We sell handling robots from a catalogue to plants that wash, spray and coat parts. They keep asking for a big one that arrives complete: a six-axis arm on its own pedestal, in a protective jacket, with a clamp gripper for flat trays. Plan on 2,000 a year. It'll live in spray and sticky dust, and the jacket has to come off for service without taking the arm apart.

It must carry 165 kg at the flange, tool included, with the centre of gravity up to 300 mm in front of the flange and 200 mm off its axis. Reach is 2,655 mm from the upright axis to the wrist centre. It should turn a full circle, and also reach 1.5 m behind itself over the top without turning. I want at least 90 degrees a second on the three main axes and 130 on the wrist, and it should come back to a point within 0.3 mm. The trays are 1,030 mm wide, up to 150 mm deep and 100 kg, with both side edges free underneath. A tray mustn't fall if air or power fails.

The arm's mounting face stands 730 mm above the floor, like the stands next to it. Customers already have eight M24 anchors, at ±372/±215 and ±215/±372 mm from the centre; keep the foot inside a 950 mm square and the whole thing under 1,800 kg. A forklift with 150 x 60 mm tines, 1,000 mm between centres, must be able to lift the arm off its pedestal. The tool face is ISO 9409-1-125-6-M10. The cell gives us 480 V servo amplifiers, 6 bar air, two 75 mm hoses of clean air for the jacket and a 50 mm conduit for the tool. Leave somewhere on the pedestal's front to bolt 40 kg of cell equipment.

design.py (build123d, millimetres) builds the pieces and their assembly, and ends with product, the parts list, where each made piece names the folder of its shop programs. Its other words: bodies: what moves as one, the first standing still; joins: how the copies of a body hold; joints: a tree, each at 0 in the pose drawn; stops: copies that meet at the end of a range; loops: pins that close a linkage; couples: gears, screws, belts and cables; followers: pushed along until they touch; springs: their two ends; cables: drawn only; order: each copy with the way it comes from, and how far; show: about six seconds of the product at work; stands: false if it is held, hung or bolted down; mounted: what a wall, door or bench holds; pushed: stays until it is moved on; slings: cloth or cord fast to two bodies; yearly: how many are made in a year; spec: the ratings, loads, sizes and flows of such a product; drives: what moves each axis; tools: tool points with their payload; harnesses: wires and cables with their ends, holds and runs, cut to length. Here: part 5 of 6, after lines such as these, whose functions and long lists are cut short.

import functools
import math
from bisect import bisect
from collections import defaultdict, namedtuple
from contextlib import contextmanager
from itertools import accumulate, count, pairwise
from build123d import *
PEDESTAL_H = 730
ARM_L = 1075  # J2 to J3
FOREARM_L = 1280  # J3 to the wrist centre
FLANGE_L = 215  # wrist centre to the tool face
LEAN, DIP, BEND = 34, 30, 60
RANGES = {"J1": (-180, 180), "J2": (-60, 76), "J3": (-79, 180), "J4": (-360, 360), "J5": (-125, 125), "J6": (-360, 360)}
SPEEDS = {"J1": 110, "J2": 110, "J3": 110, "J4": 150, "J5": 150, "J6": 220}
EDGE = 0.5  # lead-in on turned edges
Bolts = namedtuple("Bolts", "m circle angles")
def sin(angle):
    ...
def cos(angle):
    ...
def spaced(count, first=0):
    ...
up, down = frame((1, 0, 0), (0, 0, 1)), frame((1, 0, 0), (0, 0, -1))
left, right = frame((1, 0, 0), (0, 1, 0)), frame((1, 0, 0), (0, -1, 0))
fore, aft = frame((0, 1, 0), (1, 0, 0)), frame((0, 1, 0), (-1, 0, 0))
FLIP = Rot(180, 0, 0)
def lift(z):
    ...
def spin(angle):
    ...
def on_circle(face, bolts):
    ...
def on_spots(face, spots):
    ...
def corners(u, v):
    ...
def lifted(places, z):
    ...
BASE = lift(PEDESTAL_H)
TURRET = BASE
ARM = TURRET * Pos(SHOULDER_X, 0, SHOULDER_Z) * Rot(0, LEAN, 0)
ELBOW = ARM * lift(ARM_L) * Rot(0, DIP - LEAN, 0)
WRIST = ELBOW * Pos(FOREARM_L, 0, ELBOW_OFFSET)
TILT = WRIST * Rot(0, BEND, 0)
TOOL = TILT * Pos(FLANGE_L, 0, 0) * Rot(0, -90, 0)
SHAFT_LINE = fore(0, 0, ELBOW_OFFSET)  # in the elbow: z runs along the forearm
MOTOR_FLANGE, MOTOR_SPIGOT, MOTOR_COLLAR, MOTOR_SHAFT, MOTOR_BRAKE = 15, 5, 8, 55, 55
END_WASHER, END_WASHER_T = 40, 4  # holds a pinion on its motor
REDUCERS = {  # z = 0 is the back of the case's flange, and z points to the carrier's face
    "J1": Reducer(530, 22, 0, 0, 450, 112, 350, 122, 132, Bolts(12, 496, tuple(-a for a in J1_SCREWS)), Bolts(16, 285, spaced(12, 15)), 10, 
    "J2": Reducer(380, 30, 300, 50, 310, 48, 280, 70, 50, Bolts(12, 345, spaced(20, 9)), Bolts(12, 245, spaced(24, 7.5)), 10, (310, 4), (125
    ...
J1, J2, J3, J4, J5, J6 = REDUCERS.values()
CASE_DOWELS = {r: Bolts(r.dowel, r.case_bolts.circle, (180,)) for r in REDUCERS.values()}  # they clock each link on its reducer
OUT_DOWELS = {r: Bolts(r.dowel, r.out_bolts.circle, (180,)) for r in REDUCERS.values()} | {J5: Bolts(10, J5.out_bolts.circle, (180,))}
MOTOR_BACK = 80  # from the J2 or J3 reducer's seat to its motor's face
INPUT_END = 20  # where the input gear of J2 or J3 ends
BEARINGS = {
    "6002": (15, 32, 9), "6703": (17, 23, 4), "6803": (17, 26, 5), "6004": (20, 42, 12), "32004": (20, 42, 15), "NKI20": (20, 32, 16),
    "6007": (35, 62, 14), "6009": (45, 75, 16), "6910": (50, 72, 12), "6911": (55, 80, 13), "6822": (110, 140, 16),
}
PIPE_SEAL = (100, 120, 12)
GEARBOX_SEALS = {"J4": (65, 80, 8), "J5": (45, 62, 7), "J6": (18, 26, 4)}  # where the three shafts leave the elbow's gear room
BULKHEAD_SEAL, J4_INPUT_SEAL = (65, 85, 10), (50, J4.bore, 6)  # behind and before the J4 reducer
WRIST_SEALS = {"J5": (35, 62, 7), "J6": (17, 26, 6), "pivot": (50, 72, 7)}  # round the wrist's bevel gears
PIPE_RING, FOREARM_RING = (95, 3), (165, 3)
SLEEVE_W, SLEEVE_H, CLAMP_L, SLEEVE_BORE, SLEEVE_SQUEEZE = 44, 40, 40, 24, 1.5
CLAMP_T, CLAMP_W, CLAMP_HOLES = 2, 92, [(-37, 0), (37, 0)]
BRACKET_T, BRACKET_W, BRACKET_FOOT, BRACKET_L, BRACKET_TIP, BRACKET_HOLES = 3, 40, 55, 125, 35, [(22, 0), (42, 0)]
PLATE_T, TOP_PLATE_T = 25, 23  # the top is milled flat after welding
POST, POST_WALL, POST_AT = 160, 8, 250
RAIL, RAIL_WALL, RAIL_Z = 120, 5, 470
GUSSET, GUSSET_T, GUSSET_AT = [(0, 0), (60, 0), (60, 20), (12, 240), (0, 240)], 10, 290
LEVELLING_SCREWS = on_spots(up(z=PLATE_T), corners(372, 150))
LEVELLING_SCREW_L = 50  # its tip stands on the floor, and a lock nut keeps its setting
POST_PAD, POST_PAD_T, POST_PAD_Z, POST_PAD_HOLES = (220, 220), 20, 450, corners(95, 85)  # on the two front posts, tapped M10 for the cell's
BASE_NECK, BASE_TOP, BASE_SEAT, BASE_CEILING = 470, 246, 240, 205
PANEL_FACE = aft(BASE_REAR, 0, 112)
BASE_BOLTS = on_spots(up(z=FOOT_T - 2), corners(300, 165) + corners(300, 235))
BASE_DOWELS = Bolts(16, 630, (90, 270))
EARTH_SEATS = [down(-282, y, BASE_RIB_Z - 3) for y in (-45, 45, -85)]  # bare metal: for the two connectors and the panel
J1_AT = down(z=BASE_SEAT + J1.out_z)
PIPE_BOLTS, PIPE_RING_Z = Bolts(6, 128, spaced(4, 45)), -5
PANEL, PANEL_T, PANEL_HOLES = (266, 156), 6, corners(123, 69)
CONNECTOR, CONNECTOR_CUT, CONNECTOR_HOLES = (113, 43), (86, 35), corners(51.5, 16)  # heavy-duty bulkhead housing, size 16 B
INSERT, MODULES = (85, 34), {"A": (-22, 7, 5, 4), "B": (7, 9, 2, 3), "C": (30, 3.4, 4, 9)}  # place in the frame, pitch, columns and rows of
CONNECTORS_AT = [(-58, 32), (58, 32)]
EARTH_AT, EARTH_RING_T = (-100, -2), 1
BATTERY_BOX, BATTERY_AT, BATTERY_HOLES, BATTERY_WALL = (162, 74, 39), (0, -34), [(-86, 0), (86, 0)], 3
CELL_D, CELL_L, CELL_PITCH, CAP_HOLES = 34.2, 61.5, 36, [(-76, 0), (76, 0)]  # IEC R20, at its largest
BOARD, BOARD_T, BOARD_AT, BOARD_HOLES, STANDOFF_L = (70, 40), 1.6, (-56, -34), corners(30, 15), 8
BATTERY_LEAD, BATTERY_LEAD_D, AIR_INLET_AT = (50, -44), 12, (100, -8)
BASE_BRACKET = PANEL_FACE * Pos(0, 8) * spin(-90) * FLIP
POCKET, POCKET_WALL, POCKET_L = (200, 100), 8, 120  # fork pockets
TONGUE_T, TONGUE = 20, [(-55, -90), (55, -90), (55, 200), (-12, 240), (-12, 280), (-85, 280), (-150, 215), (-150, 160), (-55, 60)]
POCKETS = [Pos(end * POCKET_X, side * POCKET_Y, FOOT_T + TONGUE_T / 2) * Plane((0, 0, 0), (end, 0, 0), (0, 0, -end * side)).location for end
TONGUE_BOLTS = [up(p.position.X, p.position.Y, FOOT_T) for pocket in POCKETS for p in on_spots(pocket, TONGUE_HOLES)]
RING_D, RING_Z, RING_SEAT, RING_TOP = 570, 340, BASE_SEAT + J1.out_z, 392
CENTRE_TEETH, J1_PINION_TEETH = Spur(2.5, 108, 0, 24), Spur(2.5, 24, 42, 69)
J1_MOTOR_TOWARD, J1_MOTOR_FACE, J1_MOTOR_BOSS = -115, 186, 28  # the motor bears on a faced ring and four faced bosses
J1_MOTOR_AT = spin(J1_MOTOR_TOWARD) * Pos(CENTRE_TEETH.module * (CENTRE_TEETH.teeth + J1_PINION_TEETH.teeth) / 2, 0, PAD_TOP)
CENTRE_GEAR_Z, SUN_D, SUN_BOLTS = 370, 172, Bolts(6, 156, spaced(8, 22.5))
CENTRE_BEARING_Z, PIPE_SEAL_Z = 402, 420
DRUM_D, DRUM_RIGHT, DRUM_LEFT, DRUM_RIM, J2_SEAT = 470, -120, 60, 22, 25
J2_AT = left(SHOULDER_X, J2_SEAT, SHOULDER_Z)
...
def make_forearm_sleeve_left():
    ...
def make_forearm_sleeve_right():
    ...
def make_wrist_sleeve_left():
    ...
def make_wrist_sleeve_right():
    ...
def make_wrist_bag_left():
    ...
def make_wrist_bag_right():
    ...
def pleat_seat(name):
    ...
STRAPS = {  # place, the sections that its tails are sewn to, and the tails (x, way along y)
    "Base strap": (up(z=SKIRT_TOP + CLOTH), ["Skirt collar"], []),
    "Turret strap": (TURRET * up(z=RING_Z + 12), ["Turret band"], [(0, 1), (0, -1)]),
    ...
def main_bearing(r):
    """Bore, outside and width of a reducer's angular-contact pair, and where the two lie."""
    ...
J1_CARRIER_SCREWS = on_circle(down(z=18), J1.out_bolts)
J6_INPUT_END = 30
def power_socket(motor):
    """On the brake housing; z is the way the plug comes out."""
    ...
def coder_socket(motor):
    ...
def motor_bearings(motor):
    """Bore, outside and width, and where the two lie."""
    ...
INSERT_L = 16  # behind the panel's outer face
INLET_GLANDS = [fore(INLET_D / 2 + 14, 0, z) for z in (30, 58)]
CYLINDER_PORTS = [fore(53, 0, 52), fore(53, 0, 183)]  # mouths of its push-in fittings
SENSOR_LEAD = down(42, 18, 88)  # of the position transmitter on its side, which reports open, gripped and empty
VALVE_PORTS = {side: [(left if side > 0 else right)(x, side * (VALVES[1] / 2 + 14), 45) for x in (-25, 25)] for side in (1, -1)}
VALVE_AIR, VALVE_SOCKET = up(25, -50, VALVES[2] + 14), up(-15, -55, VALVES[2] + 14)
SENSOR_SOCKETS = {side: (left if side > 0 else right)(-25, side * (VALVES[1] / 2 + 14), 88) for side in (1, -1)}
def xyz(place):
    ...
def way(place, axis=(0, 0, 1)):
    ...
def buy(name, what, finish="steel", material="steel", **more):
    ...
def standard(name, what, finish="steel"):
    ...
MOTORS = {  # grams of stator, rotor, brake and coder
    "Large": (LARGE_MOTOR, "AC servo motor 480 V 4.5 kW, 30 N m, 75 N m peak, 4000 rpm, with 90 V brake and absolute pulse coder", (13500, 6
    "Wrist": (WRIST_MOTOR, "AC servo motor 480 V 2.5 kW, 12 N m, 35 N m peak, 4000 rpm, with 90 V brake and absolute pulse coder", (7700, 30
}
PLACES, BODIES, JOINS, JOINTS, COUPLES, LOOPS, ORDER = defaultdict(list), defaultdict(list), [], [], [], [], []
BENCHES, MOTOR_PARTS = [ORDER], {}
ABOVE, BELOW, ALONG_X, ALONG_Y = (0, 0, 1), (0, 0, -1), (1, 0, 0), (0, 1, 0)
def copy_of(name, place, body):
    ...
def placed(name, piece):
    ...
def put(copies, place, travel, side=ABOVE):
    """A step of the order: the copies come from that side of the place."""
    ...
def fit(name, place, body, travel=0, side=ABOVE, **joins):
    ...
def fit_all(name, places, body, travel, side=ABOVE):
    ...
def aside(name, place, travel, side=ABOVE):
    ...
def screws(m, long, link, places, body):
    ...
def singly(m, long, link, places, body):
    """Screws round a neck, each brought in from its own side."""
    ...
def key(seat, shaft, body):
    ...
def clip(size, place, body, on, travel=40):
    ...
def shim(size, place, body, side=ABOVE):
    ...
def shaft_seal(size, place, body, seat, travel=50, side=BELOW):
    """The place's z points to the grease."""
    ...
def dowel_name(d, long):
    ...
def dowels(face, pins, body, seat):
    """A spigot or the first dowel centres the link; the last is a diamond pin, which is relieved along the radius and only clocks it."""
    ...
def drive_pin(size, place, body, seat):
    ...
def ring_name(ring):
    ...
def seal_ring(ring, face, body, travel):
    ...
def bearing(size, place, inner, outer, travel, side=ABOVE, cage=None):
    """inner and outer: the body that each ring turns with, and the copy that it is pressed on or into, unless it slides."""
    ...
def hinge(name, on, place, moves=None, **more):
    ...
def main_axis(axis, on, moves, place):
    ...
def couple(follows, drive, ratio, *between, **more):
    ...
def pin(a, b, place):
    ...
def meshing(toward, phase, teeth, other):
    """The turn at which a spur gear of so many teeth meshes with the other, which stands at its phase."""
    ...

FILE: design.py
def reducer(axis, case, carrier, drive):
    """Each of the three is a place and a body."""
    r = REDUCERS[axis]
    parts = [("reducer case", *case), ("reducer carrier", *carrier), ("reducer input", *drive), ("reducer seal", case[0] * lift(r.nose_z) * FLIP, case[1])]
    parts += [("main bearing", case[0] * lift(z), case[1]) for z in main_bearing(r)[3]]
    parts += [("input bearing", *carrier), ("input seal", carrier[0] * down(z=18), carrier[1])] * (r is J4)
    put([copy_of(f"{axis} {name}", place, body) for name, place, body in parts], case[0], 0)
    seal_ring(r.out_ring, carrier[0] * lift(r.out_z), carrier[1], 20)
    if r.ring:
        seal_ring(r.ring, case[0] * FLIP, case[1], 90)


def reduces(axis, body, sense, output):
    couple(body, axis, sense * REDUCERS[axis].ratio, f"{axis} reducer input-1", f"{axis} reducer {output}-1", unit=True)


# The wrist is a differential: the J5 motor also turns with J4, the J6 motor with J4 and J5.
TURNS_WITH = {"J5": ["J4"], "J6": ["J4", "J5"]}


def servo(axis, size, face, shaft, body, pinion_end=0):
    motor, rotor = MOTORS[size][0], f"{axis} rotor"
    shares = [f"{rotor} with {other}" for other in TURNS_WITH.get(axis, [])]
    with aside(f"{axis} motor", face, 130, BELOW):
        parts = {part: copy_of(f"{size} motor {part}", *((shaft, rotor) if part == "rotor" else (face, body))) for part in ("stator", "rotor", "brake", "encoder")}
        races = [copy_of(f"{size} motor bearing", face * lift(z), owner) for z, owner in zip(motor_bearings(motor)[3], [*shares, body, body])]
        put([*parts.values(), *races], face, 0)
        seal_ring(motor.ring, face, body, 70)
        if pinion_end:
            fit(f"{axis} pinion", shaft, rotor, 60)
            fit("End washer", shaft * lift(pinion_end), rotor, 20)
            screws(8, 25 if size == "Large" else 55, shaft, [lift(pinion_end + END_WASHER_T)], rotor)
    screws(motor.bolts.m, 30, face, on_circle(down(z=-MOTOR_FLANGE), motor.bolts), body)
    for on, name in pairwise([body, *shares, rotor]):
        hinge(name, on, shaft)
    MOTOR_PARTS[axis] = {**parts, "power": face * power_socket(motor), "signal": face * coder_socket(motor)}


def grease(link, ports, body, plug=12):
    for inlet, outlet in ports:
        fit("Grease nipple", link * inlet, body, 20)
        screws(plug, 16 if plug == 12 else 8, link, [outlet], body)


def cable_clamps(link, places, body):
    for place in places:
        sleeve = fit("Cable sleeve", link * place * right(z=SLEEVE_H / 2), body, 45, ALONG_Y)
        fit("Cable clamp", link * place, body, 50, clamp=sleeve)
        screws(6, 10, link * place, on_spots(up(z=CLAMP_T), CLAMP_HOLES), body)


def tie_bracket(place, body, long):
    fit("Tie bracket", place, body, 20)
    screws(6, long, place, on_spots(up(z=BRACKET_T), BRACKET_HOLES), body)


def through_panel(name, place, body):
    fit(name, place * lift(PANEL_T), body, 30)
    fit("Panel nut", place * FLIP, body, 25)


def build_pedestal():
    floor = fit("Floor plate", Pos(), "frame")
    posts = [fit("Pedestal post", Pos(x, y, PLATE_T + POST_TUBE[3] / 2), "frame", 50, weld=floor) for x, y in corners(POST_AT, POST_AT)]
    for k, a in enumerate(spaced(4)):
        fit("Pedestal rail", spin(a) * right(POST_AT, 0, RAIL_Z), "frame", POST, ALONG_X, weld=[posts[k], posts[k - 1]])
        for side, post in ((1, posts[k]), (-1, posts[k - 1])):
            fit("Gusset", spin(a) * right(POST_AT + POST / 2, side * GUSSET_AT, PLATE_T), "frame", 100, ALONG_X, weld=[post, floor])
    fit("Top plate", lift(PEDESTAL_H - TOP_PLATE_T), "frame", 50, weld=posts)
    for side, post in ((1, posts[0]), (-1, posts[-1])):
        fit("Post pad", fore(POST_AT + POST / 2, side * POST_AT, POST_PAD_Z), "frame", 30, weld=post)
    fit_all(standard("Lock nut M16", "ISO4035 M16", "zinc steel"), LEVELLING_SCREWS, "frame", 20)
    screws(16, LEVELLING_SCREW_L, lift(LEVELLING_SCREW_L - PLATE_T), LEVELLING_SCREWS, "frame")


PANEL_AT = BASE * PANEL_FACE
EARTH_SEAT = PANEL_AT * down(*EARTH_AT)
BATTERY_BOX_AT, BOARD_SEAT = PANEL_AT * Pos(*BATTERY_AT, PANEL_T), PANEL_AT * Pos(*BOARD_AT) * FLIP


def build_base():
    dowels(BASE, BASE_DOWELS, "frame", "Top plate-1")
    fit("Base", BASE, "frame", 50)
    screws(20, 45, BASE, BASE_BOLTS, "frame")
    for k, place in enumerate(POCKETS):
        with aside(f"fork pocket {k + 1}", BASE, 50):
            tongue = fit("Pocket tongue", BASE * place, "frame")
            fit("Fork pocket", BASE * Pos(place.position) * fore(z=(TONGUE_T + POCKET[1]) / 2), "frame", 20, ALONG_Y, weld=tongue)
    screws(12, 40, BASE, lifted(TONGUE_BOLTS, TONGUE_T), "frame")


def build_j1():
    at, wheel, gear = BASE * J1_AT, TURRET * lift(CENTRE_GEAR_Z), "J1 centre gear"
    main_axis("J1", "frame", "turret", BASE)
    with aside("centre pipe", BASE, 30):
        pipe = fit("Centre pipe", BASE * lift(BASE_SEAT), "frame")
        fit(ring_name(PIPE_RING), BASE * lift(BASE_SEAT + PIPE_RING_Z), "frame", 15, BELOW)
    screws(6, 20, BASE * lift(BASE_SEAT), [hole.place for hole in PIPE_HOLES], "frame")
    dowels(BASE * lift(BASE_SEAT), OUT_DOWELS[J1], "frame", "Base-1")
    with aside("J1 reducer", BASE, 220):
        reducer("J1", (at, "turret"), (at, "frame"), (at, gear))
    screws(16, 130, at, J1_CARRIER_SCREWS, "frame")
    centre = fit("J1 centre gear", wheel, gear, 90)
    screws(6, 20, wheel, CENTRE_GEAR_BOLTS, gear)
    bearing("6822", TURRET * lift(CENTRE_BEARING_Z), (gear, centre), ("turret", None), 60)
    with aside("turret", TURRET, 130):
        turret = fit("Turret", TURRET, "turret")
        shaft_seal(PIPE_SEAL, TURRET * down(z=PIPE_SEAL_Z + PIPE_SEAL[2]), "turret", turret, 110, ABOVE)
    drive_pin((SPRING_PIN.m, SPRING_PIN_L), TURRET * on_circle(up(z=RING_TOP), SPRING_PIN)[0], "turret", turret)
    fit("Pipe liner", BASE * lift(BASE_SEAT), "frame", 230, press=pipe)
    screws(12, 50, TURRET, TURRET_BOLTS, "turret")
    turn = meshing(J1_MOTOR_TOWARD, 0, J1_PINION_TEETH.teeth, CENTRE_TEETH.teeth) - J1_MOTOR_TOWARD
    servo("J1", "Large", TURRET * J1_MOTOR_AT * spin(90) * FLIP, TURRET * J1_MOTOR_AT * spin(turn) * FLIP, "turret", MOTOR_SHAFT + 1)
    hinge(gear, "turret", wheel)
    reduces("J1", gear, -1, "carrier")
    couple("J1 rotor", gear, CENTRE_TEETH.teeth / J1_PINION_TEETH.teeth, "J1 pinion-1", centre)
    grease(TURRET, TURRET_GREASE, "turret")
    for seat in J2_BUFFERS:
        fit("J2 buffer", TURRET * seat, "turret", 30)
    tie_bracket(TURRET * TURRET_BRACKET, "turret", 12)


def build_j1_stop():
    at = TURRET * STOP_PLATE_AT * lift(STOP_PLATE[2] / 2)
    pivot = at * STOP_PIN_AT
    fit("Stop dog", BASE * DOG_AT * fore(), "frame", 25, ALONG_Y)
    screws(16, 40, BASE * DOG_AT, on_spots(up(z=DOG_WEB), DOG_HOLES), "frame")
    with aside("J1 stop", at, 20):
        stop = fit("Stop plate", at, "turret")
        fit("J1 stopper", pivot, "J1 stopper", 70)
        fit(dowel_name(*STOP_PIN), pivot * fore(-STOP_PIN[1] / 2), "turret", 70, press=stop)
    screws(16, 100, at, STOP_PLATE_SCREWS, "turret")
    hinge("J1 stopper", "turret", pivot * fore(), range=[-STOPPER_SWING, STOPPER_SWING])


def direct_drive(axis, casting, case, carrier, sockets):
    """J2 and J3: the motor's shaft is keyed in the reducer's input gear."""
    r, (at, body), rotor = REDUCERS[axis], case, f"{axis} rotor"
    dowels(at, CASE_DOWELS[r], body, casting)
    with aside(f"{axis} reducer", at, 130):
        reducer(axis, case, carrier, (at, rotor))
        dowels(carrier[0] * lift(r.out_z), OUT_DOWELS[r], carrier[1], f"{axis} reducer carrier-1")
    screws(12, r.thick + 20, at, on_circle(up(z=r.thick), r.case_bolts), body)
    servo(axis, "Large", at * lift(-MOTOR_BACK) * spin(sockets), at * lift(-MOTOR_BACK), body)
    fit(standard("Screw M8x65", "ISO4762 M8x65", "blackened steel"), at * lift(INPUT_END), rotor, 130)


def build_j2():
    main_axis("J2", "turret", "lower arm", ARM * left())
    direct_drive("J2", "Turret-1", (TURRET * J2_AT, "turret"), (ARM * left(y=J2_SEAT), "lower arm"), 180)
    reduces("J2", "J2 rotor", 1, "carrier")
    fit("Lower arm", ARM, "lower arm", 120, ALONG_Y)
    screws(12, 45, ARM, HUB_BOLTS[0], "lower arm")


ROD_AT = CAN * lift(BALANCER_L)
SPRING_SEAT_AT = ROD_AT * lift(-SPRING_FACE)
SPRINGS_AT = {name: SPRING_SEAT_AT * lift(k * SPRING_STEP) for k, name in enumerate(SPRINGS)}

def build_balancer():
    # The springs are closed in a press, until the eye goes on and holds them against the guide's nose; the can then goes over them without load.
    lid, guide_at = CAN * lift(CAN_FRONT), CAN * lift(CAN_FRONT + LID_T)
    with aside("balancer", CAN, 150, BELOW):
        fit("Balancer lid", lid, "balancer")
        with aside("rod guide", CAN, GUIDE_L + 10):
            guide = fit("Rod guide", guide_at, "balancer")
            for z, side in zip(GUIDE_BUSHES_Z, (BELOW, ABOVE)):
                fit("Guide bush", guide_at * lift(z), "balancer", 60, side, press=guide)
            fit("Rod wiper", guide_at * lift(GUIDE_NOSE - WIPER[2]), "balancer", 20, press=guide)
        screws(GUIDE_BOLTS.m, 20, guide_at, GUIDE_SCREWS, "balancer")
        for name, place in SPRINGS_AT.items():
            fit(f"{name} spring", place, "balancer", 460, BELOW)
        with aside("balancer rod", CAN, 640, BELOW):
            fit("Balancer rod", ROD_AT, "balancer rod")
            fit("Spring seat", SPRING_SEAT_AT, "balancer rod", 70, BELOW)
            fit("Rod nut", SPRING_SEAT_AT * down(z=SPRING_SEAT.inside[0][2]), "balancer rod", 60)
        with aside("rod eye", CAN, 50):
            eye = fit("Rod eye", ROD_AT * right(), "balancer rod")
            fit("Eye bush", ROD_AT * right(y=EYE_W / 2), "balancer rod", 60, press=eye)
        fit(standard("Set screw M8x10", "ISO4026 M8x10", "blackened steel"), ROD_AT * right() * EYE_LOCK_AT * lift(ROD_PILOT[0] / 2 + EYE_LOCK[1]), "balancer rod", 20)
        with aside("balancer can", CAN, 520, BELOW):
            can = fit("Balancer can", CAN, "balancer")
            for face in CAN_BOSSES:
                fit("Trunnion bush", CAN * face * lift(-TRUNNION_BUSH[2]), "balancer", 30, press=can)
        screws(LID_BOLTS.m, 40, lid, LID_SCREWS, "balancer")
        screws(JACK_THREAD, 20, CAN, [JACK_AT], "balancer")
    for name, face, body in (*(("Trunnion pin", TURRET * face, "turret") for face in TRUNNIONS), ("Rod pin", ARM * ROD_PIN_FACE, "lower arm")):
        fit(name, face, body, 120)
        screws(6, 20, face, [hole.place for hole in pin_holes()], body)
    for face in TRUNNIONS:
        fit("Grease nipple", TURRET * face * GREASE_WAY.place, "turret", 20)
    hinge("balancer", "turret", CAN * right())
    # The rod has no stops of its own: the crank ends its travel.
    reach = [math.hypot(TRUNNION_BACK - CRANK * cos(a), CRANK * sin(a)) - BALANCER_L for a in (0, RANGES["J2"][1])]
    JOINTS.append({"name": "balancer rod", "type": "slide", "on": "balancer", "moves": "balancer rod", "at": xyz(guide_at), "axis": way(CAN), "range": [round(v, 1) for v in reach]})
    pin("balancer rod", "lower arm", ROD_AT * right())


def build_j3():
    main_axis("J3", "lower arm", "elbow", ELBOW * right())
    with aside("elbow", ELBOW * right(), 60):
        fit("Elbow casing", ELBOW, "elbow")
        grease(ELBOW, ELBOW_GREASE + GEARBOX_GREASE, "elbow")
        for seat in J3_BUFFERS:
            fit("J3 buffer", ELBOW * seat, "elbow", 30)
        direct_drive("J3", "Elbow casing-1", (ELBOW * J3_AT, "elbow"), (ARM * left(0, J3_SEAT, ARM_L), "lower arm"), 0)
    screws(12, 45, ARM, HUB_BOLTS[1], "lower arm")
    reduces("J3", "J3 rotor", 1, "carrier")


# The shafts of the wrist drive, each turned so that its teeth mesh; a bevel gear's z points away from its apex.
LINE, HALF_PITCH = ELBOW * SHAFT_LINE, 180 / J6_BEVEL.teeth
SHAFT_TURN = 180 + BEND - HALF_PITCH
SHAFTS = LINE * spin(SHAFT_TURN)
PINIONS_AT, J5_WHEEL_AT = SHAFTS * down(z=FOREARM_L), WRIST * right() * spin(SHAFT_TURN + 180 / J5_BEVEL.teeth)
CROSS_AT, LAY_AT, FLANGE_BEVEL_AT = TILT * left(), TILT * left(LAY_X), TILT * fore(LAY_X) * spin(HALF_PITCH)
IDLER_AT = TILT * left(IDLER_X) * spin(meshing(0, 0, TRANSFER_TEETH.teeth, TRANSFER_TEETH.teeth))


def build_forearm():
    dowels(LINE * lift(GEARBOX_FRONT), FOREARM_DOWELS, "elbow", "Elbow casing-1")
    with aside("forearm", LINE, 130):
        forearm = fit("Forearm", LINE, "elbow")
        fit(ring_name(FOREARM_RING), LINE * lift(FOREARM_RING_Z), "elbow", 15, BELOW)
        grease(LINE, [FOREARM_PORTS], "elbow")
        dowels(ELBOW * J4_AT, CASE_DOWELS[J4], "elbow", forearm)
        shaft_seal(BULKHEAD_SEAL, LINE * lift(BULKHEAD_Z - BULKHEAD_SEAL[2]), "elbow", forearm, side=ABOVE)
        # While a wheel is pressed on, its shaft is backed through the forearm's open front.
        with aside("J4 shaft", SHAFTS, 780, BELOW):
            j4_tube = fit("J4 drive shaft", SHAFTS, "J4 shaft")
            bearing("6911", SHAFTS * lift(J4_BEARING_Z), ("J4 shaft", j4_tube), ("elbow", forearm), 60, BELOW)
            key(J4_KEY, SHAFTS, "J4 shaft")
        clip(80, LINE * down(z=J4_BEARING_Z), "elbow", forearm)
        shaft_seal(GEARBOX_SEALS["J4"], LINE * down(z=FOREARM_REAR + GEARBOX_SEALS["J4"][2]), "elbow", forearm, side=ABOVE)
        j4_gear = fit("J4 centre gear", SHAFTS, "J4 shaft", 40, BELOW, press=j4_tube)
        with aside("J5 shaft", SHAFTS, 890, BELOW):
            j5_tube = fit("J5 drive shaft", SHAFTS, "J5 shaft")
            bearing("6007", SHAFTS * lift(J5_BEARING_Z), ("J5 shaft", j5_tube), ("J4 shaft", j4_gear), 60, BELOW)
        clip(62, SHAFTS * down(z=J5_BEARING_Z), "J4 shaft", j4_gear)
        shaft_seal(GEARBOX_SEALS["J5"], SHAFTS * down(z=WHEEL_Z["J4"] + GEARBOX_SEALS["J5"][2]), "J4 shaft", j4_gear, side=ABOVE)
        fit("J5 centre gear", SHAFTS, "J5 shaft", 40, BELOW, press=j5_tube)
        clip(34, SHAFTS * down(z=WHEEL_Z["J5"]), "J5 shaft", j5_tube)
        with aside("J6 shaft", SHAFTS, 890, BELOW):
            shaft = fit("J6 drive shaft", SHAFTS, "J6 shaft")
            bearing("6703", SHAFTS * lift(STEADY_Z), ("J6 shaft", shaft), ("J5 shaft", "Steady ring-1"), 450)
            fit(buy("Steady ring", "rubber bearing seat {} x {} x {}".format(*STEADY_RING), "black rubber", "rubber NBR"), SHAFTS * lift(STEADY_Z), "J5 shaft", 450, press=j5_tube)
            coupling = fit("J6 coupling", SHAFTS * lift(J6_NOSE.z0), "J6 shaft", 30)
            drive_pin(COUPLING_PIN, SHAFTS * J6_SHAFT_HOLES[0].place, "J6 shaft", [coupling, shaft])
        shaft_seal(GEARBOX_SEALS["J6"], SHAFTS * down(z=J5_TAIL.z0 + GEARBOX_SEALS["J6"][2]), "J5 shaft", j5_tube, side=ABOVE)
        key(J6_KEY, SHAFTS, "J6 shaft")
        fit("J6 centre gear", SHAFTS, "J6 shaft", 45, BELOW, press=shaft)
        shim(15, SHAFTS * lift(J6_SHIM_Z), "J6 shaft", BELOW)
    for seat in FOREARM_SCREWS:
        fit(standard("Washer M10", "ISO7089 M10", "blackened steel"), LINE * seat, "elbow", 70)
        screws(10, 40, LINE, [seat * lift(FOREARM_WASHER[2])], "elbow")
    # The J6 shaft's bearing goes in from the rear and is pressed by its inner ring, while the shaft is backed through the forearm's open front.
    bearing("6002", SHAFTS * lift(J6_BEARING_Z), ("J6 shaft", shaft), ("elbow", None), 30, BELOW)
    clip(15, SHAFTS * down(z=J6_BEARING_Z), "J6 shaft", shaft)
    clip(32, LINE * down(z=J6_BEARING_Z), "elbow", "Elbow casing-1")
    fit(buy("End cap", "rubber-clad end cap {} x {}".format(*END_CAP), "black rubber", "rubber NBR"), LINE * lift(GEARBOX_REAR), "elbow", 20, BELOW, press="Elbow casing-1")
    for axis, face in WRIST_MOTORS_AT.items():
        turn = meshing(MOTOR_TOWARD[axis], SHAFT_TURN, PINION_TEETH[axis], WHEEL_TEETH[axis])
        servo(axis, "Wrist", ELBOW * face * spin(SOCKETS_TOWARD[axis]), ELBOW * face * spin(turn), "elbow", PINION_END)
    hinge("J4 shaft", "elbow", LINE * lift(J4_BEARING_Z))


def pinion_cartridge():
    """The J5 and J6 bevel pinions, one inside the other, whose splined stems plug into the forearm's shafts."""
    with aside("J5 cartridge", PINIONS_AT, 200):
        cartridge = fit("J5 cartridge", WRIST * aft(), "wrist")
        for z, side in ((J5_HUB, BELOW), (J5_REAR_RACE, ABOVE)):
            bearing("6007", PINIONS_AT * lift(z), ("J5 shaft", "J5 bevel pinion-1"), ("wrist", cartridge), 35, side)
        j5_pinion = fit("J5 bevel pinion", PINIONS_AT, "J5 shaft", 200, BELOW)
        clip(35, PINIONS_AT * lift(J5_CLIP_Z), "J5 shaft", j5_pinion, 50)
        shaft_seal(WRIST_SEALS["J5"], PINIONS_AT * down(z=J5_CARTRIDGE_END), "wrist", cartridge)
        bearing("6004", PINIONS_AT * lift(J6_HUB), ("J6 shaft", "J6 bevel pinion-1"), ("J5 shaft", j5_pinion), 30, BELOW, "J6 shaft with J5")
        j6_pinion = fit("J6 bevel pinion", PINIONS_AT, "J6 shaft", 240, BELOW)
        bearing("6803", PINIONS_AT * lift(J6_REAR_RACE), ("J6 shaft", j6_pinion), ("J5 shaft", None), 50)
        clip(17, PINIONS_AT * lift(J6_CLIP_Z), "J6 shaft", j6_pinion)
        shaft_seal(WRIST_SEALS["J6"], PINIONS_AT * down(z=J5_STEM.z1), "J5 shaft", j5_pinion)
    screws(5, 16, WRIST * aft(), J5_CARTRIDGE_SCREWS, "wrist")
    return j5_pinion, j6_pinion


def cross_drive(body, at):
    """A cartridge with a shaft, whose bevel gear is inside the wrist and whose transfer gear is in the gear case."""
    with aside(body, at, 110):
        cartridge = fit("J6 cartridge", at, "tilt")
        with aside(f"{body} with its bearing", at, 80, BELOW):
            shaft = fit("Cross shaft", at, body)
            bearing("32004", at * lift(CROSS_HUB), (body, shaft), ("tilt", cartridge), 80)
        # While either cone is pressed on, the shaft stands on an anvil in the dish of its toe.
        bearing("32004", at * lift(CARTRIDGE_END - TAPER_W), (body, shaft), ("tilt", cartridge), 50)
        shim(20, at * lift(CARTRIDGE_END), body)
        key(CROSS_KEY, at, body)
    screws(4, 12, at, J6_CARTRIDGE_SCREWS, "tilt")
    gear = fit("Transfer gear", at, body, 40, press=shaft)
    clip(20, at * lift(TRANSFER_TEETH.z1), body, shaft)
    return shaft, gear


def idle_gear(housing):
    stud = fit("Idler pin", IDLER_AT, "tilt", 60, press=housing)
    fit("Thrust washer", IDLER_AT * lift(IDLER_COLLAR), "tilt", 35)
    with aside("idler", IDLER_AT, 35):
        idler = fit("Idler gear", IDLER_AT, "idler")
        bearing("NKI20", IDLER_AT * lift(TRANSFER_TEETH.z0), ("tilt", stud), ("idler", idler), 20)
    fit("Thrust washer", IDLER_AT * lift(TRANSFER_TEETH.z1 + IDLER_PLAY), "tilt", 20)
    clip(20, IDLER_AT * lift(IDLER_CLIP_Z), "tilt", stud)
    return idler


def build_wrist():
    """The wrist is built and sealed on the bench, and plugs onto the J5 and J6 splines as a whole."""
    main_axis("J4", "elbow", "wrist", WRIST * fore())
    main_axis("J5", "wrist", "tilt", WRIST * right())
    main_axis("J6", "tilt", "flange", TILT * fore(FLANGE_L))
    j4, j5, j6, flange, cover = ELBOW * J4_AT, TILT * J5_AT, TILT * J6_AT, TILT * fore(FLANGE_L), TILT * left(y=CASE_Y[1])
    with aside("J4 reducer", j4, 120):
        reducer("J4", (j4, "elbow"), (j4, "wrist"), (j4 * spin(SHAFT_TURN), "J4 shaft"))
    screws(8, 30, j4, on_circle(up(z=J4.thick), J4.case_bolts), "elbow")
    with aside("wrist", j4, 70):
        body = fit("Wrist body", WRIST, "wrist")
        dowels(WRIST * aft(WRIST_FACE), OUT_DOWELS[J4], "wrist", body)
        j5_pinion, j6_pinion = pinion_cartridge()
        bearing("6910", WRIST * left(y=PIVOT_RACE), ("tilt", "J6 cartridge-1"), ("wrist", body), 30)
        shaft_seal(WRIST_SEALS["pivot"], WRIST * right(y=CROSS_LEFT), "wrist", body)
        housing = fit("Tilting housing", TILT, "tilt", 240, ALONG_X)
        dowels(WRIST * right(y=J5_OUT), OUT_DOWELS[J5], "wrist", body)
        dowels(TILT * right(y=TILT_DRUM_Y[0]), CASE_DOWELS[J5], "tilt", housing)
        with aside("J5 wheel", J5_WHEEL_AT, 120):
            j5_wheel = fit("J5 bevel wheel", J5_WHEEL_AT, "J5 wheel")
            bearing("6009", J5_WHEEL_AT * lift(WHEEL_HUB), ("J5 wheel", j5_wheel), ("wrist", body), 60)
        shim(60, J5_WHEEL_AT * lift(WHEEL_HUB + BEARINGS["6009"][2]), "wrist")  # by it the reducer backs the bearing against the teeth's thrust
        with aside("J5 reducer", j5, 60, BELOW):
            reducer("J5", (j5, "tilt"), (WRIST * J5_AT, "wrist"), (J5_WHEEL_AT * down(z=-J5_SEAT), "J5 wheel"))
        singly(8, 30, WRIST, WRIST_J5_SCREWS, "wrist")
        screws(6, 30, J5_WHEEL_AT, [lift(4 - J5_SEAT)], "J5 wheel")
        fit("J5 cover", j5, "tilt", 45, BELOW)
        screws(8, 45, j5, J5_COVER_SCREWS, "tilt")
        grease(j5, [J5_COVER_PORTS], "tilt", 6)
        cross_bevel, cross_gear = cross_drive("cross shaft", CROSS_AT)
        lay_bevel, lay_gear = cross_drive("lay shaft", LAY_AT)
        idler = idle_gear(housing)
        fit("Gear cover", cover, "tilt", 20)
        screws(6, 20, cover, on_spots(up(z=GEAR_COVER_T), GEAR_COVER_HOLES), "tilt")
        grease(cover, [GEAR_COVER_PORTS], "tilt", 6)
        grease(WRIST, [WRIST_PORTS], "wrist", 6)
        dowels(j6, CASE_DOWELS[J6], "tilt", housing)
        with aside("J6 reducer", j6, 50):
            reducer("J6", (j6, "tilt"), (j6, "flange"), (j6 * spin(HALF_PITCH), "J6 input"))
            flange_bevel = fit("J6 bevel gear", FLANGE_BEVEL_AT, "J6 input", 45, BELOW)
            screws(6, 20, j6, [lift(J6_INPUT_END)], "J6 input")
        screws(8, 25, j6, on_circle(up(z=J6.thick), J6.case_bolts), "tilt")
        with aside("tool flange", flange, 20):  # its pins are pressed on the bench, not through the reducer's bearings
            tool_flange = fit("Tool flange", flange, "flange")
            dowels(flange * down(z=-TOOL_FLANGE_T), OUT_DOWELS[J6], "flange", tool_flange)
            dowels(flange, Bolts(TOOL_DOWEL, TOOL_BOLTS.circle, (0,)), "flange", tool_flange)
        screws(8, 20, flange, TOOL_FLANGE_SCREWS, "flange")
        fit("Grease nipple", TILT * J6_INLET, "tilt", 20)
        screws(6, 8, flange, [J6_OUTLET], "flange")
    singly(8, 30, WRIST, WRIST_J4_SCREWS, "wrist")
    for name, on, place in (
        ("J5 wheel", "wrist", J5_WHEEL_AT), ("J5 shaft", "wrist", PINIONS_AT), ("J6 input", "tilt", FLANGE_BEVEL_AT), ("lay shaft", "tilt", LAY_AT),
        ("idler", "tilt", IDLER_AT), ("cross shaft", "tilt", CROSS_AT), ("J6 shaft with J5", "wrist", PINIONS_AT), ("J6 shaft", "J6 shaft with J5", PINIONS_AT),
    ):
        hinge(name, on, place)
    reduces("J4", "J4 shaft", 1, "carrier")
    reduces("J5", "J5 wheel", -1, "case")
    reduces("J6", "J6 input", 1, "carrier")
    couple("J5 shaft", "J5 wheel", -1, j5_pinion, j5_wheel)
    couple("lay shaft", "J6 input", -1, lay_bevel, flange_bevel)
    couple("idler", "lay shaft", -1, idler, lay_gear)
    couple("cross shaft", "idler", -1, cross_gear, idler)
    couple("J6 shaft", "cross shaft", -1, j6_pinion, cross_bevel)
    couple("J6 shaft with J5", "J5", 1, j6_pinion, cross_bevel)
    for axis, share, driver, sense in (("J4", "", "J4 shaft", -1), ("J5", "", "J5 shaft", 1), ("J6", "", "J6 shaft", 1), ("J5", " with J4", "J4", -1), ("J6", " with J4", "J4", -1), ("J6", " with J5", "J6 shaft with J5", 1)):
        couple(f"{axis} rotor{share}", driver, sense * WRIST_GEARS[axis], f"{axis} pinion-1", f"{axis} centre gear-1")


DECK_TOP_FACE, DECK_UNDER = TOOL * up(z=GRIP_DECK_Z + GRIP_DECK_T), TOOL * lift(GRIP_DECK_Z)
VALVES_PLACE, INLET_PLACE = DECK_TOP_FACE * Pos(*VALVES_AT), DECK_TOP_FACE * Pos(*INLET_AT) * spin(-45)
JAWS = {"left": (TOOL, TOOL * left(0, LUG_Y, BAR_Z + LEVER_L)), "right": (TOOL * spin(180), TOOL * right(0, -LUG_Y, BAR_Z + LEVER_L))}  # each side, and its cylinder


def from_under(spots):
    return [down(*spot) for spot in spots]


def build_jaw(name, side, cylinder):
    jaw, barrel, piston, axle = f"{name} jaw", f"{name} barrel", f"{name} piston", side * fore(0, JAW_Y, BAR_Z)
    blocks, face = [axle * lift(end * BLOCK_X) * spin(-90) for end in (1, -1)], side * right(0, JAW_Y + FINGER_FACE, BAR_Z)
    with aside(jaw, side, 60, ALONG_Y):
        fit("Jaw shaft", axle, jaw)
        fit("Clevis bush", axle * Pos(0, LEVER_L, -CLEVIS_BUSH[2] / 2), jaw, 25, press=fit("Jaw lever", axle, jaw, 280))
        screws(8, 45, axle, [LEVER_SCREW], jaw)
        for end, block in zip((1, -1), blocks):
            fit("Finger", axle * lift(end * FINGERS_X[2]), jaw, 200, (0, 0, end))
            with aside(f"{name} pivot {1 + (end < 0)}", block, 70, (0, 0, end)):
                fit("Jaw bush", block * lift(-JAW_BUSH[2] / 2), "flange", 40, press=fit("Pivot block", block, "flange"))
            fit("Finger", axle * lift(end * FINGERS_X[3]), jaw, 40, (0, 0, end))
        screws(8, 45, axle, [lift(x) * CROSS_SCREW for x in FINGERS_X], jaw)
        fit("Jaw pad", face * lift(SIDE_PLATE_T), jaw, 20, glue=fit("Side plate", face, jaw, 20))
        fit_all("End post", [side * Pos(end * END_POST_X, JAW_Y + FINGER_FACE + END_POST[0] / 2, BAR_Z + END_POST_Z) for end in (1, -1)], jaw, 20, ALONG_Y)
        fit_all(standard("Sunk screw M6x16", "ISO10642 M6x16"), on_spots(face * lift(SIDE_PLATE_T), SIDE_PLATE_SPOTS), jaw, 25)
    screws(8, 90, Pos(), [block * screw for block in blocks for screw in BLOCK_SCREWS], "flange")
    lug = fit("Cylinder lug", side * fore(0, LUG_Y, BAR_Z + LEVER_L), "flange", 20, ALONG_Y)
    for face in (fore, aft):
        fit("Clevis bush", side * face(0, LUG_Y, BAR_Z + LEVER_L) * lift(LUG_T / 2 - CLEVIS_BUSH[2] - EDGE), "flange", 25, press=lug)
    screws(8, 25, side * lift(GRIP_DECK_Z), from_under(LUG_SPOTS[:2]), "flange")
    forks = put([copy_of("Cylinder barrel", cylinder, barrel), copy_of("Cylinder rod", cylinder, piston)], side, 60)
    for fork, (piece, (wide, _), z, body) in zip(forks, (("Lug pin", REAR_CLEVIS, 0, barrel), ("Clevis pin", ROD_CLEVIS, CYLINDER_L, piston))):
        head = cylinder * fore(wide / 2, 0, z)
        clip(16, head * down(z=-wide - CLEVIS_PLAY), body, fit(piece, head, body, wide + 15, press=fork))
    hinge(jaw, "flange", axle)
    hinge(barrel, "flange", cylinder * fore())
    JOINTS.append({"name": piston, "type": "slide", "on": barrel, "moves": piston, "at": xyz(cylinder * lift(215)), "axis": way(cylinder), "range": [-CYLINDER_OUT, CYLINDER_STROKE - CYLINDER_OUT]})
    pin(piston, jaw, cylinder * fore(z=CYLINDER_L))


def build_gripper():
    with aside("tool adapter", TOOL, 30, BELOW):
        fit("Tool adapter", TOOL, "flange")
        fit_all("Gripper upright", [DECK_TOP_FACE * Pos(side * UPRIGHT_X, 0, UPRIGHT[2] / 2) for side in (1, -1)], "flange", 20, BELOW)
        screws(8, 30, TOOL, ADAPTER_UPRIGHT_SCREWS, "flange")
    screws(10, 30, TOOL, ADAPTER_SCREWS, "flange")
    with aside("gripper", TOOL, 160, BELOW):
        fit("Gripper deck", DECK_UNDER, "flange")
        for side, _ in JAWS.values():
            fit("Gripper beam", side * Pos(BEAM_X, 0, BAR_Z), "flange", 20, BELOW)
        screws(8, 30, DECK_TOP_FACE, on_spots(up(), BEAM_SPOTS), "flange")
        for side, _ in JAWS.values():
            fit("Gripper rail", side * Pos(0, SIDE_RAIL_Y, BAR_Z), "flange", 50, ALONG_Y)
        for side, _ in JAWS.values():
            screws(8, 35, side * Pos(BEAM_X, 0, BAR_Z), BEAM_END_SCREWS, "flange")
        for name, places in JAWS.items():
            build_jaw(name, *places)
        fit("Valve terminal", VALVES_PLACE, "flange", 20)
        screws(8, 25, DECK_UNDER, from_under(shifted(VALVE_HOLES, VALVES_AT)), "flange")
        fit("Conduit inlet", INLET_PLACE, "flange", 20)
        screws(12, 30, DECK_UNDER, from_under([INLET_AT]), "flange")
    screws(8, 30, DECK_UNDER, from_under(UPRIGHT_SPOTS), "flange")


def close_panels():
    """Once the harnesses are threaded and plugged in behind them."""
    fit_all("Base earth screw", lifted([BASE * seat for seat in EARTH_SEATS], EARTH_RING_T), "frame", 20)
    with aside("connector panel", PANEL_AT, BRACKET_L + 20):
        fit("Connector panel", PANEL_AT, "frame")
        for place in on_spots(PANEL_AT * lift(PANEL_T), CONNECTORS_AT):
            put([copy_of(f"Connector {part}", place, "frame") for part in ("housing", "insert")], place, 30)
            screws(4, 10, place, on_spots(up(z=5), CONNECTOR_HOLES), "frame")
        through_panel("Air fitting", PANEL_AT * Pos(*AIR_INLET_AT), "frame")
        tie_bracket(BASE * BASE_BRACKET, "frame", 10)
        fit(standard("Earth screw", "ISO4762 M5x6", "zinc steel"), EARTH_SEAT * lift(EARTH_RING_T), "frame", 20)
        fit_all("Standoff", on_spots(BOARD_SEAT, BOARD_HOLES), "frame", 15)
        fit("Battery board", BOARD_SEAT * lift(STANDOFF_L), "frame", 20)
        screws(3, 6, BOARD_SEAT, on_spots(up(z=STANDOFF_L + BOARD_T), BOARD_HOLES), "frame")
        fit("Battery box", BATTERY_BOX_AT, "frame", 40)
        screws(4, 10, BATTERY_BOX_AT, on_spots(up(z=5), BATTERY_HOLES), "frame")
        cells = [BATTERY_BOX_AT * Pos((k - 1.5) * CELL_PITCH, 0, BATTERY_WALL + CELL_D / 2) * spin(180 * k) * left(y=-CELL_L / 2) for k in range(4)]
        put([copy_of("Cell", cell, "frame") for cell in cells], BATTERY_BOX_AT, 45)
        fit("Battery cap", BATTERY_BOX_AT * lift(BATTERY_BOX[2]), "frame", 10)
        screws(4, 12, BATTERY_BOX_AT, on_spots(up(z=BATTERY_BOX[2] + BATTERY_WALL), CAP_HOLES), "frame")
    screws(6, 16, PANEL_AT, on_spots(up(z=PANEL_T), PANEL_HOLES), "frame")
    panel = ELBOW * TOOL_PANEL_AT
    with aside("tool panel", panel, 40):
        fit("Tool panel", panel, "elbow")
        through_panel("Tool socket", panel * Pos(*TOOL_SOCKET_AT), "elbow")
        through_panel("Air fitting", panel * Pos(*AIR_OUTLET_AT), "elbow")
        fit_all("Blanking plate", on_spots(panel * lift(PANEL_T), BLANKINGS_AT), "elbow", 10)
        screws(4, 10, panel, on_spots(up(z=PANEL_T + BLANKING_T), BLANKING_SPOTS), "elbow")
    screws(6, 16, panel, on_spots(up(z=PANEL_T), TOOL_PANEL_HOLES), "elbow")


def clamp_cables():
    cable_clamps(TURRET, TURRET_CLAMPS, "turret")
    cable_clamps(ARM, ARM_CLAMPS, "lower arm")
    cable_clamps(ELBOW, ELBOW_CLAMPS, "elbow")
    fit("Cable cover", ARM * ARM_COVER_AT, "lower arm", 20)
    screws(6, 12, ARM * ARM_COVER_AT, on_spots(up(z=ARM_COVER_T), ARM_COVER_HOLES), "lower arm")

def wrap(name, place, body, how, **joins):
    copy = fit(name, place, body, **joins)
    BENCHES[-1][-1] = {"put": [copy], "in_place": how}
    return copy


SLINGS = {"Shoulder hood": ("turret", "lower arm"), "Elbow hood": ("lower arm", "elbow"), "Wrist bag": ("wrist", "tilt")}


def worn_by(copy):
    return next(body for body, copies in BODIES.items() if copy in copies)


def dress():
    worn_on = [("frame", "Base-1"), ("turret", "Turret-1"), ("lower arm", "Lower arm-1"), ("elbow", "Forearm-1"), ("wrist", "Wrist body-1"), ("tilt", "J6 reducer case-1")]
    for (name, (place, _, _)), (body, link) in zip(STRAPS.items(), worn_on):
        wrap(name, place, body, "tied", tie=link)
    collar = wrap("Skirt collar", lift(SKIRT_TOP), "frame", "opened", sew="Base strap-1")
    for section, body, before in (
        ("Base skirt", "frame", None), ("Turret band", "turret", None), ("Shoulder hood", "lower arm", "Turret band"), ("Arm sleeve", "lower arm", "Shoulder pleat"),
        ("Elbow hood", "elbow", "Elbow pleat"), ("Forearm sleeve", "elbow", "Elbow hood"), ("Wrist sleeve", "wrist", None), ("Wrist bag", "wrist", "Wrist pleat"),
    ):
        seams = [[f"{before} {half}-1"] * bool(before) for half in HALVES]
        if before in PLEATS:
            under = [f"{PLEATS[before].before} {half}-1" for half in HALVES]
            for k in range(PLEATS[before].count):
                under = [wrap(before, pleat_seat(before).location * lift(k * PLEAT_T), worn_by(under[0]), "opened", sew=under)]
            seams = [under, under]
        for k, half in enumerate(HALVES):
            straps = [f"{name}-1" for name, (_, sections, tails) in STRAPS.items() if section in sections and k < len(tails)] + [collar] * (body == "frame")
            wrap(f"{section} {half}", Pos(), body, "opened", sew=straps + seams[k] + [f"{section} left-1"] * k * (section not in SLINGS))
    for name, (_, sections, _) in PIPINGS.items():
        panel = f"{sections[0]} right-1"
        wrap(name, Pos(), worn_by(panel), "tied", sew=panel)


BAR_AT = ELBOW * ELBOW_POST_AT * right(z=guide_seat(ELBOW_POST) + BAR_W / 2)
THIN_GUIDE_AT, THICK_GUIDE_AT = (LINE * foot * right(z=guide_seat(FOREARM_POST) + d / 2 + GUIDE_FOOT) for foot, d in zip(POST_FEET, (THIN_CONDUIT, THICK_CONDUIT)))


def carry_conduits():
    for name, post, foot, guide, place in (
        ("Elbow post", ELBOW_POST, ELBOW * ELBOW_POST_AT, "Conduit bar", BAR_AT),
        ("Forearm post", FOREARM_POST, LINE * POST_FEET[0], "Thin guide", THIN_GUIDE_AT),
        ("Forearm post", FOREARM_POST, LINE * POST_FEET[1], "Thick guide", THICK_GUIDE_AT),
    ):
        fit(name, foot, "elbow", ELBOW_POST.long)
        fit(standard(f"Lock nut M{post.stud}", f"ISO4035 M{post.stud}", "zinc steel"), foot * lift(post.long + RELIEF), "elbow", 50)
        fit(guide, place, "elbow", 45, ALONG_Y)


for stage in (build_pedestal, build_base, build_j1, build_j1_stop, build_j2, build_j3, build_forearm, build_wrist, close_panels, clamp_cables, build_balancer, dress, carry_conduits, build_gripper):
    stage()


# ================================================================ conduits and wiring
def conduit(d, *stations):
    """A station is a body with a point, or with a place whose z runs along the conduit."""
    points = [Vector(*at) if isinstance(at, tuple) else at.position for _, at in stations]
    ahead = [(b - a).normalized() for a, b in zip([points[0], *points], [*points[1:], points[-1]])]
    through = [[body, [round(v, 1) for v in p], [round(v, 3) for v in heading] if isinstance(at, tuple) else way(at)] for (body, at), p, heading in zip(stations, points, ahead)]
    return {"d": d, "finish": "black rubber", "through": through}


def conduit_tie(body, place):
    """A cord wound round the three conduits."""
    outermost = lambda a: max(TIE_CONDUITS, key=lambda c: c[0][0] * cos(a) + c[0][1] * sin(a) + c[1] / 2)
    stations = [place * Pos(*spot, TIE_D * (a / 360 - TIE_TURNS / 2)) * spin(a) * left((d + TIE_D) / 2 - 1) for a in range(0, 360 * TIE_TURNS + 1, 36) for spot, d in [outermost(a)]]
    return conduit(TIE_D, *((body, station) for station in stations)) | {"finish": "#55565c fabric"}


IN_BAR = [("elbow", BAR_AT * down(x)) for x, _ in BAR_CONDUITS]
LOW_TIE, HIGH_TIE = ([(body, place * Pos(*spot)) for spot, _ in TIE_CONDUITS] for body, place in TIES.items())
CONDUITS = [  # from the cell's fence: air for the jacket's wrist, the gripper's supply, air for the jacket's elbow
    conduit(
        THICK_CONDUIT, ("frame", (-625, -700, 1930)), ("frame", (-285, -640, 1745)), LOW_TIE[0], ("turret", (290, -555, 1580)), HIGH_TIE[0], ("lower arm", (650, -420, 2040)), IN_BAR[0],
        ("elbow", (935, -325, 2610)), ("elbow", (1140, -280, 2650)), ("elbow", (1420, -120, 2610)), ("elbow", THICK_GUIDE_AT * FLIP),
        ("elbow", (2050, 30, 2275)), ("wrist", (2250, 80, 2090)), ("wrist", AIR_ENTRIES["Wrist bag left"] * FLIP),
    ),
    conduit(
        THIN_CONDUIT, ("frame", (-560, -765, 1870)), ("frame", (-210, -700, 1660)), LOW_TIE[1], ("turret", (320, -590, 1500)), HIGH_TIE[1], ("lower arm", (735, -430, 2060)), IN_BAR[1],
        ("elbow", (1040, -350, 2540)), ("elbow", (1220, -300, 2545)), ("elbow", THIN_GUIDE_AT * FLIP), ("elbow", (1600, -240, 2280)),
        ("elbow", (1670, -260, 2030)), ("wrist", (1750, -230, 1800)), ("flange", INLET_PLACE * down(z=INLET_H - 20)),
    ),
    conduit(
        THICK_CONDUIT, ("frame", (-460, -830, 1840)), ("frame", (-150, -765, 1665)), LOW_TIE[2], ("turret", (320, -635, 1595)), HIGH_TIE[2], ("lower arm", (790, -490, 2055)), IN_BAR[2],
        ("elbow", AIR_ENTRIES["Elbow hood right"] * FLIP),
    ),
]

POWER_CORES = {"U": "brown", "V": "black", "PE": "green-yellow", "BRAKE+": "red", "BRAKE-": "blue", "W": "grey"}  # M23 power insert, 5 + PE: its third contact is the leading earth
CODER_CORES = {"+5V": (1, "red"), "0V": (2, "black"), "VBAT": (5, "orange"), "GND": (6, "blue")}
SERIAL_CORES = {"SD+": (3, "white"), "SD-": (4, "brown")}
TOOL_CORES = {"+24V": "brown", "0V EE": "blue", "RI1": "white", "RI2": "green", "RO1": "yellow", "RO2": "grey"}
VALVE_CORES = {"+24V GRIP": "brown", "0V GRIP": "blue", "OPEN": "white", "SHUT": "green", "LEFT JAW": "yellow", "RIGHT JAW": "grey", "AIR OK": "pink"}
BATTERY_NETS = ("VBAT", "GND")
PANEL_OPEN = "Battery board-1"  # the step at which the panel is wired, before it is screwed to the base


def end_at(copy, by, place, **more):
    return {"on": copy, "by": by, "at": xyz(place), "out": way(place), **more}


def clamped(number):
    place = PLACES["Cable sleeve"][number - 1]
    return {"by": f"Cable sleeve-{number}", "at": xyz(place), "along": way(place, BELOW)}


def led(link, *points):
    return [xyz(link * Pos(*point)) for point in points]


def base_earth(number):
    seat = BASE * EARTH_SEATS[number - 1]
    return end_at(f"Base earth screw-{number}", "ring M6", seat * aft(), row=way(seat))


def servo_harness(name, number, bundle, exits):
    """From a connector of the base to the motors; exits: the way in which the cables leave each motor's angled plugs."""
    # J1 twists the stretch that rises on its axis by up to 500 degrees a metre, which no thick cable bears: the cores lie loose in a braid, and only the thin serial pairs have a jacket and screen.
    u, v = CONNECTORS_AT[number - 1]
    ends = {
        "base": end_at(f"Connector housing-{number}", "heavy-duty", PANEL_AT * down(u, v, PANEL_T - INSERT_L), drawn=f"Connector insert-{number}", amps=16, mm2=4, keyed="coding pins", after=PANEL_OPEN),
        "board": {"board": "Battery board-1", "ref": f"J{number + 1}"},
        "earth": base_earth(number),
    }
    holds = {"foot": {"tie": "Tie bracket-2", "at": xyz(PANEL_AT * Pos(math.copysign(BRACKET_W / 2 + bundle / 2 + 1, u), 12, 12 - BRACKET_L)), "along": list(ALONG_X)}}
    # Modules A and B take 16 A, three motors and one; module C takes the signals; PE is the frame's own.
    contacts = {module: [f"{module}{k + 1}" for k in range(columns * rows)] for module, (_, _, columns, rows) in MODULES.items()}
    power_pins, signal_pins, battery_pins = iter(contacts["A"][: 3 * len(POWER_CORES)] + contacts["B"]), iter(contacts["C"]), count(1)
    cables, wires = [], [["PE", "earth.1", "base.PE", "4 mm2 green-yellow"]]
    for axis, leaves in exits.items():
        motor, (mm2, amps) = MOTOR_PARTS[axis], (1.5, 7) if axis in WRIST_MOTORS_AT else (4, 16)
        ends[f"{axis} power"] = end_at(motor["brake"], "M23 6", motor["power"], exit=leaves, keyed="length of its branch")
        ends[f"{axis} coder"] = end_at(motor["encoder"], "M12 8", motor["signal"], exit=leaves, keyed="length of its branch")
        for k, (net, colour) in enumerate(POWER_CORES.items(), 1):
            size, load = (0.5, 0.4) if "BRAKE" in net else (mm2, amps * (net != "PE"))
            wires.append([net if net == "PE" else f"{axis} {net}", f"base.{next(power_pins)}", f"{axis} power.{k}", f"{size} mm2 flex 600 V {colour}", load])
        for net, (k, colour) in CODER_CORES.items():
            source, load = (f"board.{next(battery_pins)}", 0.01) if net in BATTERY_NETS else (f"base.{next(signal_pins)}", 0.3)
            wires.append([net, source, f"{axis} coder.{k}", f"0.25 mm2 flex {colour}", load])
        pair = [[f"{axis} {net}", next(signal_pins), str(k), colour, 0.01] for net, (k, colour) in SERIAL_CORES.items()]
        cables.append({"kind": "2x0.14 screened robot cable", "from": "base", "to": f"{axis} coder", "cores": pair})
    return {"name": name, "after": "@wrist", "ends": ends, "holds": holds, "cables": cables, "wires": wires}, signal_pins


def branch(*via):
    return {"via": list(via), "cover": "sleeve"}


def turret_harness():
    harness, _ = servo_harness("Turret", 1, 19, {"J1": list(ABOVE), "J2": list(ABOVE)})
    harness["holds"]["neck"] = {"tie": "Tie bracket-1", "at": xyz(TURRET * TURRET_BRACKET * Pos(-28, 30, BRACKET_L - 2)), "along": list(ABOVE)}
    harness["runs"] = [
        ["base", 110, "foot"],
        ["board", 140, "foot"],
        ["earth", 145, "foot"],
        {"via": ["foot", 850, *led(BASE, (-170, -28, 60), (-75, -24, 20), (-15, -20, 45), (0, -18, 90), (0, -18, 450)), "neck"], "cover": "braid"},
        branch("neck", 390, *led(TURRET, (-15, -65, 740), (38, -170, 755)), "J1 power"),
        branch("neck", 350, *led(TURRET, (-18, -70, 745), (12, -160, 775)), "J1 coder"),
        branch("neck", 520, *led(TURRET, (20, -100, 770), (120, -180, 800)), "J2 power"),
        branch("neck", 550, *led(TURRET, (10, -130, 750), (130, -260, 770)), "J2 coder"),
    ]
    return harness


def arm_harness():
    exits = {"J3": ABOVE, "J4": (0.6, -0.8, 0), "J5": (0.6, 0, -0.8), "J6": (0.8, 0, -0.6)}
    harness, pins = servo_harness("Arm", 2, 25, {axis: way(ELBOW, leaves) for axis, leaves in exits.items()})
    behind = lambda panel, spot: panel * down(*spot, PANEL_T - BULKHEAD_L)
    harness["ends"] |= {
        "tool": end_at("Tool panel-1", "M12 8", behind(ELBOW * TOOL_PANEL_AT, TOOL_SOCKET_AT), drawn="Tool socket-1"),
        "air in": end_at("Air fitting-1", "fitting", behind(PANEL_AT, AIR_INLET_AT), after=PANEL_OPEN),
        "air out": end_at("Air fitting-2", "fitting", behind(ELBOW * TOOL_PANEL_AT, AIR_OUTLET_AT)),
    }
    harness["wires"] += [[net, f"base.{next(pins)}", f"tool.{k}", f"0.25 mm2 flex {colour}", 1 if k < 3 else 0.2] for k, (net, colour) in enumerate(TOOL_CORES.items(), 1)]
    harness["cables"].append({"kind": "PU hose 8x5", "d": 8, "from": "air in", "to": "air out"})
    harness["holds"] |= {name: clamped(k) for k, name in enumerate(("dome", "deck", "shank", "crook", "left", "top", "right"), 1)}
    harness["runs"] = [
        ["base", 110, "foot"],
        ["board", 180, "foot"],
        ["air in", 148, "foot"],
        ["earth", 145, "foot"],
        {"via": ["foot", 790, *led(BASE, (-170, 30, 60), (-75, 22, 15), (-15, 16, 40), (0, 14, 85), (3, 14, 420), (15, 55, 478)), "dome", 255, "deck"], "cover": "braid"},
        {"via": ["deck", 765, *led(TURRET, (300, 315, 560), (410, 295, 800)), "shank", 475, "crook", 740, *led(ELBOW, (40, 280, -10), (160, 215, 90)), "left"], "cover": "braid"},
        {"via": ["left", 285, *led(ELBOW, (200, 135, 360)), "top", 260, *led(ELBOW, (200, -138, 365)), "right"], "cover": "ties"},
        branch("top", 305, *led(ELBOW, (150, -70, 395)), "J4 power"),
        branch("top", 375, *led(ELBOW, (110, -85, 385)), "J4 coder"),
        branch("right", 355, *led(ELBOW, (200, -150, 70), (195, -100, 35)), "tool"),
        branch("right", 300, *led(ELBOW, (130, -175, 180)), "J5 power"),
        branch("right", 330, *led(ELBOW, (130, -155, 195), (20, -152, 215)), "J5 coder"),
        branch("right", 320, *led(ELBOW, (130, -190, 115)), "J6 power"),
        branch("right", 370, *led(ELBOW, (130, -150, 125), (20, -150, 108)), "J6 coder"),
        branch("right", 270, "J3 power"),
        branch("right", 300, "J3 coder"),
        ["right", 440, *led(ELBOW, (210, -150, 40), (190, -60, 0)), "air out"],
    ]
    return harness


def single_line(name, a, b, run, cable=None):
    return {"name": name, "ends": {"a": a, "b": b}, "runs": [run], "cables": [{"from": "a", "to": "b", **(cable or {"kind": "PU hose 8x5", "d": 8})}]}


def gripper_lines():
    sleeved = lambda long, *points: {"via": ["a", long, *led(TOOL, *points), "b"], "cover": "grey sleeve"}
    air, signal = (INLET_PLACE * gland for gland in INLET_GLANDS[::-1])
    cores = [[net, str(k), str(k), colour, 0.2] for k, (net, colour) in enumerate(VALVE_CORES.items(), 1)]
    lines = [
        single_line("Gripper air", end_at("Conduit inlet-1", "fitting", air), end_at("Valve terminal-1", "fitting", VALVES_PLACE * VALVE_AIR), sleeved(630, (-110, -235, -80), (-28, -240, 10), (80, -240, 55), (190, -170, 45))),
        single_line(
            "Valve cable", end_at("Conduit inlet-1", "mould", signal), end_at("Valve terminal-1", "M12 8", VALVES_PLACE * VALVE_SOCKET, exit=[0, -1, 0]),
            sleeved(580, (-100, -250, -100), (-10, -255, 0), (70, -255, 30), (150, -230, -10)), {"kind": "7x0.25 cable", "cores": cores},
        ),
    ]
    for k, (side, ports) in enumerate(VALVE_PORTS.items(), 1):
        for end, valve, port in zip(("cap", "rod"), ports, CYLINDER_PORTS):
            name, barrel = f"Cylinder {k} {end} hose", PLACES["Cylinder barrel"][k - 1]
            lines.append(single_line(name, end_at("Valve terminal-1", "fitting", VALVES_PLACE * valve), end_at(f"Cylinder barrel-{k}", "fitting", barrel * port), ["a", HOSE_L[k, end], "b"]))
        nets = {"+24V GRIP": ("1", "brown"), "0V GRIP": ("3", "blue"), f"{list(JAWS)[k - 1].upper()} JAW": ("4", "black")}
        lines.append(single_line(
            f"Cylinder {k} sensor cable", end_at("Valve terminal-1", "M8 4", VALVES_PLACE * SENSOR_SOCKETS[side]), end_at(f"Cylinder barrel-{k}", "mould", barrel * SENSOR_LEAD),
            ["a", HOSE_L[k, "sensor"], "b"], {"kind": "3x0.14 robot cable", "cores": [[net, at, at, colour, 0.03] for net, (at, colour) in nets.items()]},
        ))
    return lines


HOSE_L = {(1, "cap"): 285, (1, "rod"): 445, (1, "sensor"): 280, (2, "cap"): 160, (2, "rod"): 305, (2, "sensor"): 170}
BATTERY_LEADS = {
    "name": "Battery", "after": "Battery box-1",
    "ends": {"box": end_at("Battery box-1", "lead", PANEL_AT * down(*BATTERY_LEAD, PANEL_T), row=list(ALONG_Y), pitch=2), "board": {"board": "Battery board-1", "ref": "J1"}},
    "runs": [["box", 140, *led(PANEL_AT, (30, -44, -40), (-20, -44, -45)), "board"]],
    "wires": [["+6V", "box.1", "board.1", "AWG22 red", 0.01], ["GND", "box.2", "board.2", "AWG22 black", 0.01]],
}
PANEL_BOND = {
    "name": "Panel bond", "after": PANEL_OPEN,
    "ends": {"base": base_earth(3), "panel": end_at("Earth screw-1", "ring M5", EARTH_SEAT * fore(), row=way(EARTH_SEAT))},
    "runs": [["base", 150, "panel"]],
    "wires": [["PE", "base.1", "panel.1", "4 mm2 green-yellow"]],
}
HARNESSES = [BATTERY_LEADS, PANEL_BOND, turret_harness(), arm_harness(), *gripper_lines()]


# ================================================================ product
def drive(axis, gears, efficiency, torques):
    ratio = REDUCERS[axis].ratio * gears * efficiency
    return {"joint": axis, "by": [MOTOR_PARTS[axis]["stator"], MOTOR_PARTS[axis]["rotor"]], "rated": round(torques[0] * ratio, -1), "peak": round(torques[1] * ratio, -1), "speed": SPEEDS[axis], "brake": True}


LARGE_TORQUE = (30, 75)
WRIST_TORQUE, J6_TORQUE = (12, 24), (12, 17)  # the amplifiers hold the wrist motors' peak to what the reducers bear
JAWS_OPEN, JAWS_SHUT = ({f"{side} piston": at for side in JAWS} for at in (-CYLINDER_OUT, 0))

if __name__ == "__main__":
    assembly = Compound(children=[
        *placed("Base skirt left", make_base_skirt_left()),  # Base skirt left
        *placed("Base skirt right", make_base_skirt_right()),  # Base skirt right
        *placed("Turret band left", make_turret_band_left()),  # Turret band left
        *placed("Turret band right", make_turret_band_right()),  # Turret band right
        *placed("Shoulder hood left", make_shoulder_hood_left()),  # Shoulder hood left
        *placed("Shoulder hood right", make_shoulder_hood_right()),  # Shoulder hood right
        *placed("Arm sleeve left", make_arm_sleeve_left()),  # Arm sleeve left
        *placed("Arm sleeve right", make_arm_sleeve_right()),  # Arm sleeve right
        *placed("Elbow hood left", make_elbow_hood_left()),  # Elbow hood left
        *placed("Elbow hood right", make_elbow_hood_right()),  # Elbow hood right
        *placed("Forearm sleeve left", make_forearm_sleeve_left()),  # Forearm sleeve left
        *placed("Forearm sleeve right", make_forearm_sleeve_right()),  # Forearm sleeve right
        *placed("Wrist bag left", make_wrist_bag_left()),  # Wrist bag left
        *placed("Wrist bag right", make_wrist_bag_right()),  # Wrist bag right
        *placed("Wrist sleeve left", make_wrist_sleeve_left()),  # Wrist sleeve left
        *placed("Wrist sleeve right", make_wrist_sleeve_right()),  # Wrist sleeve right
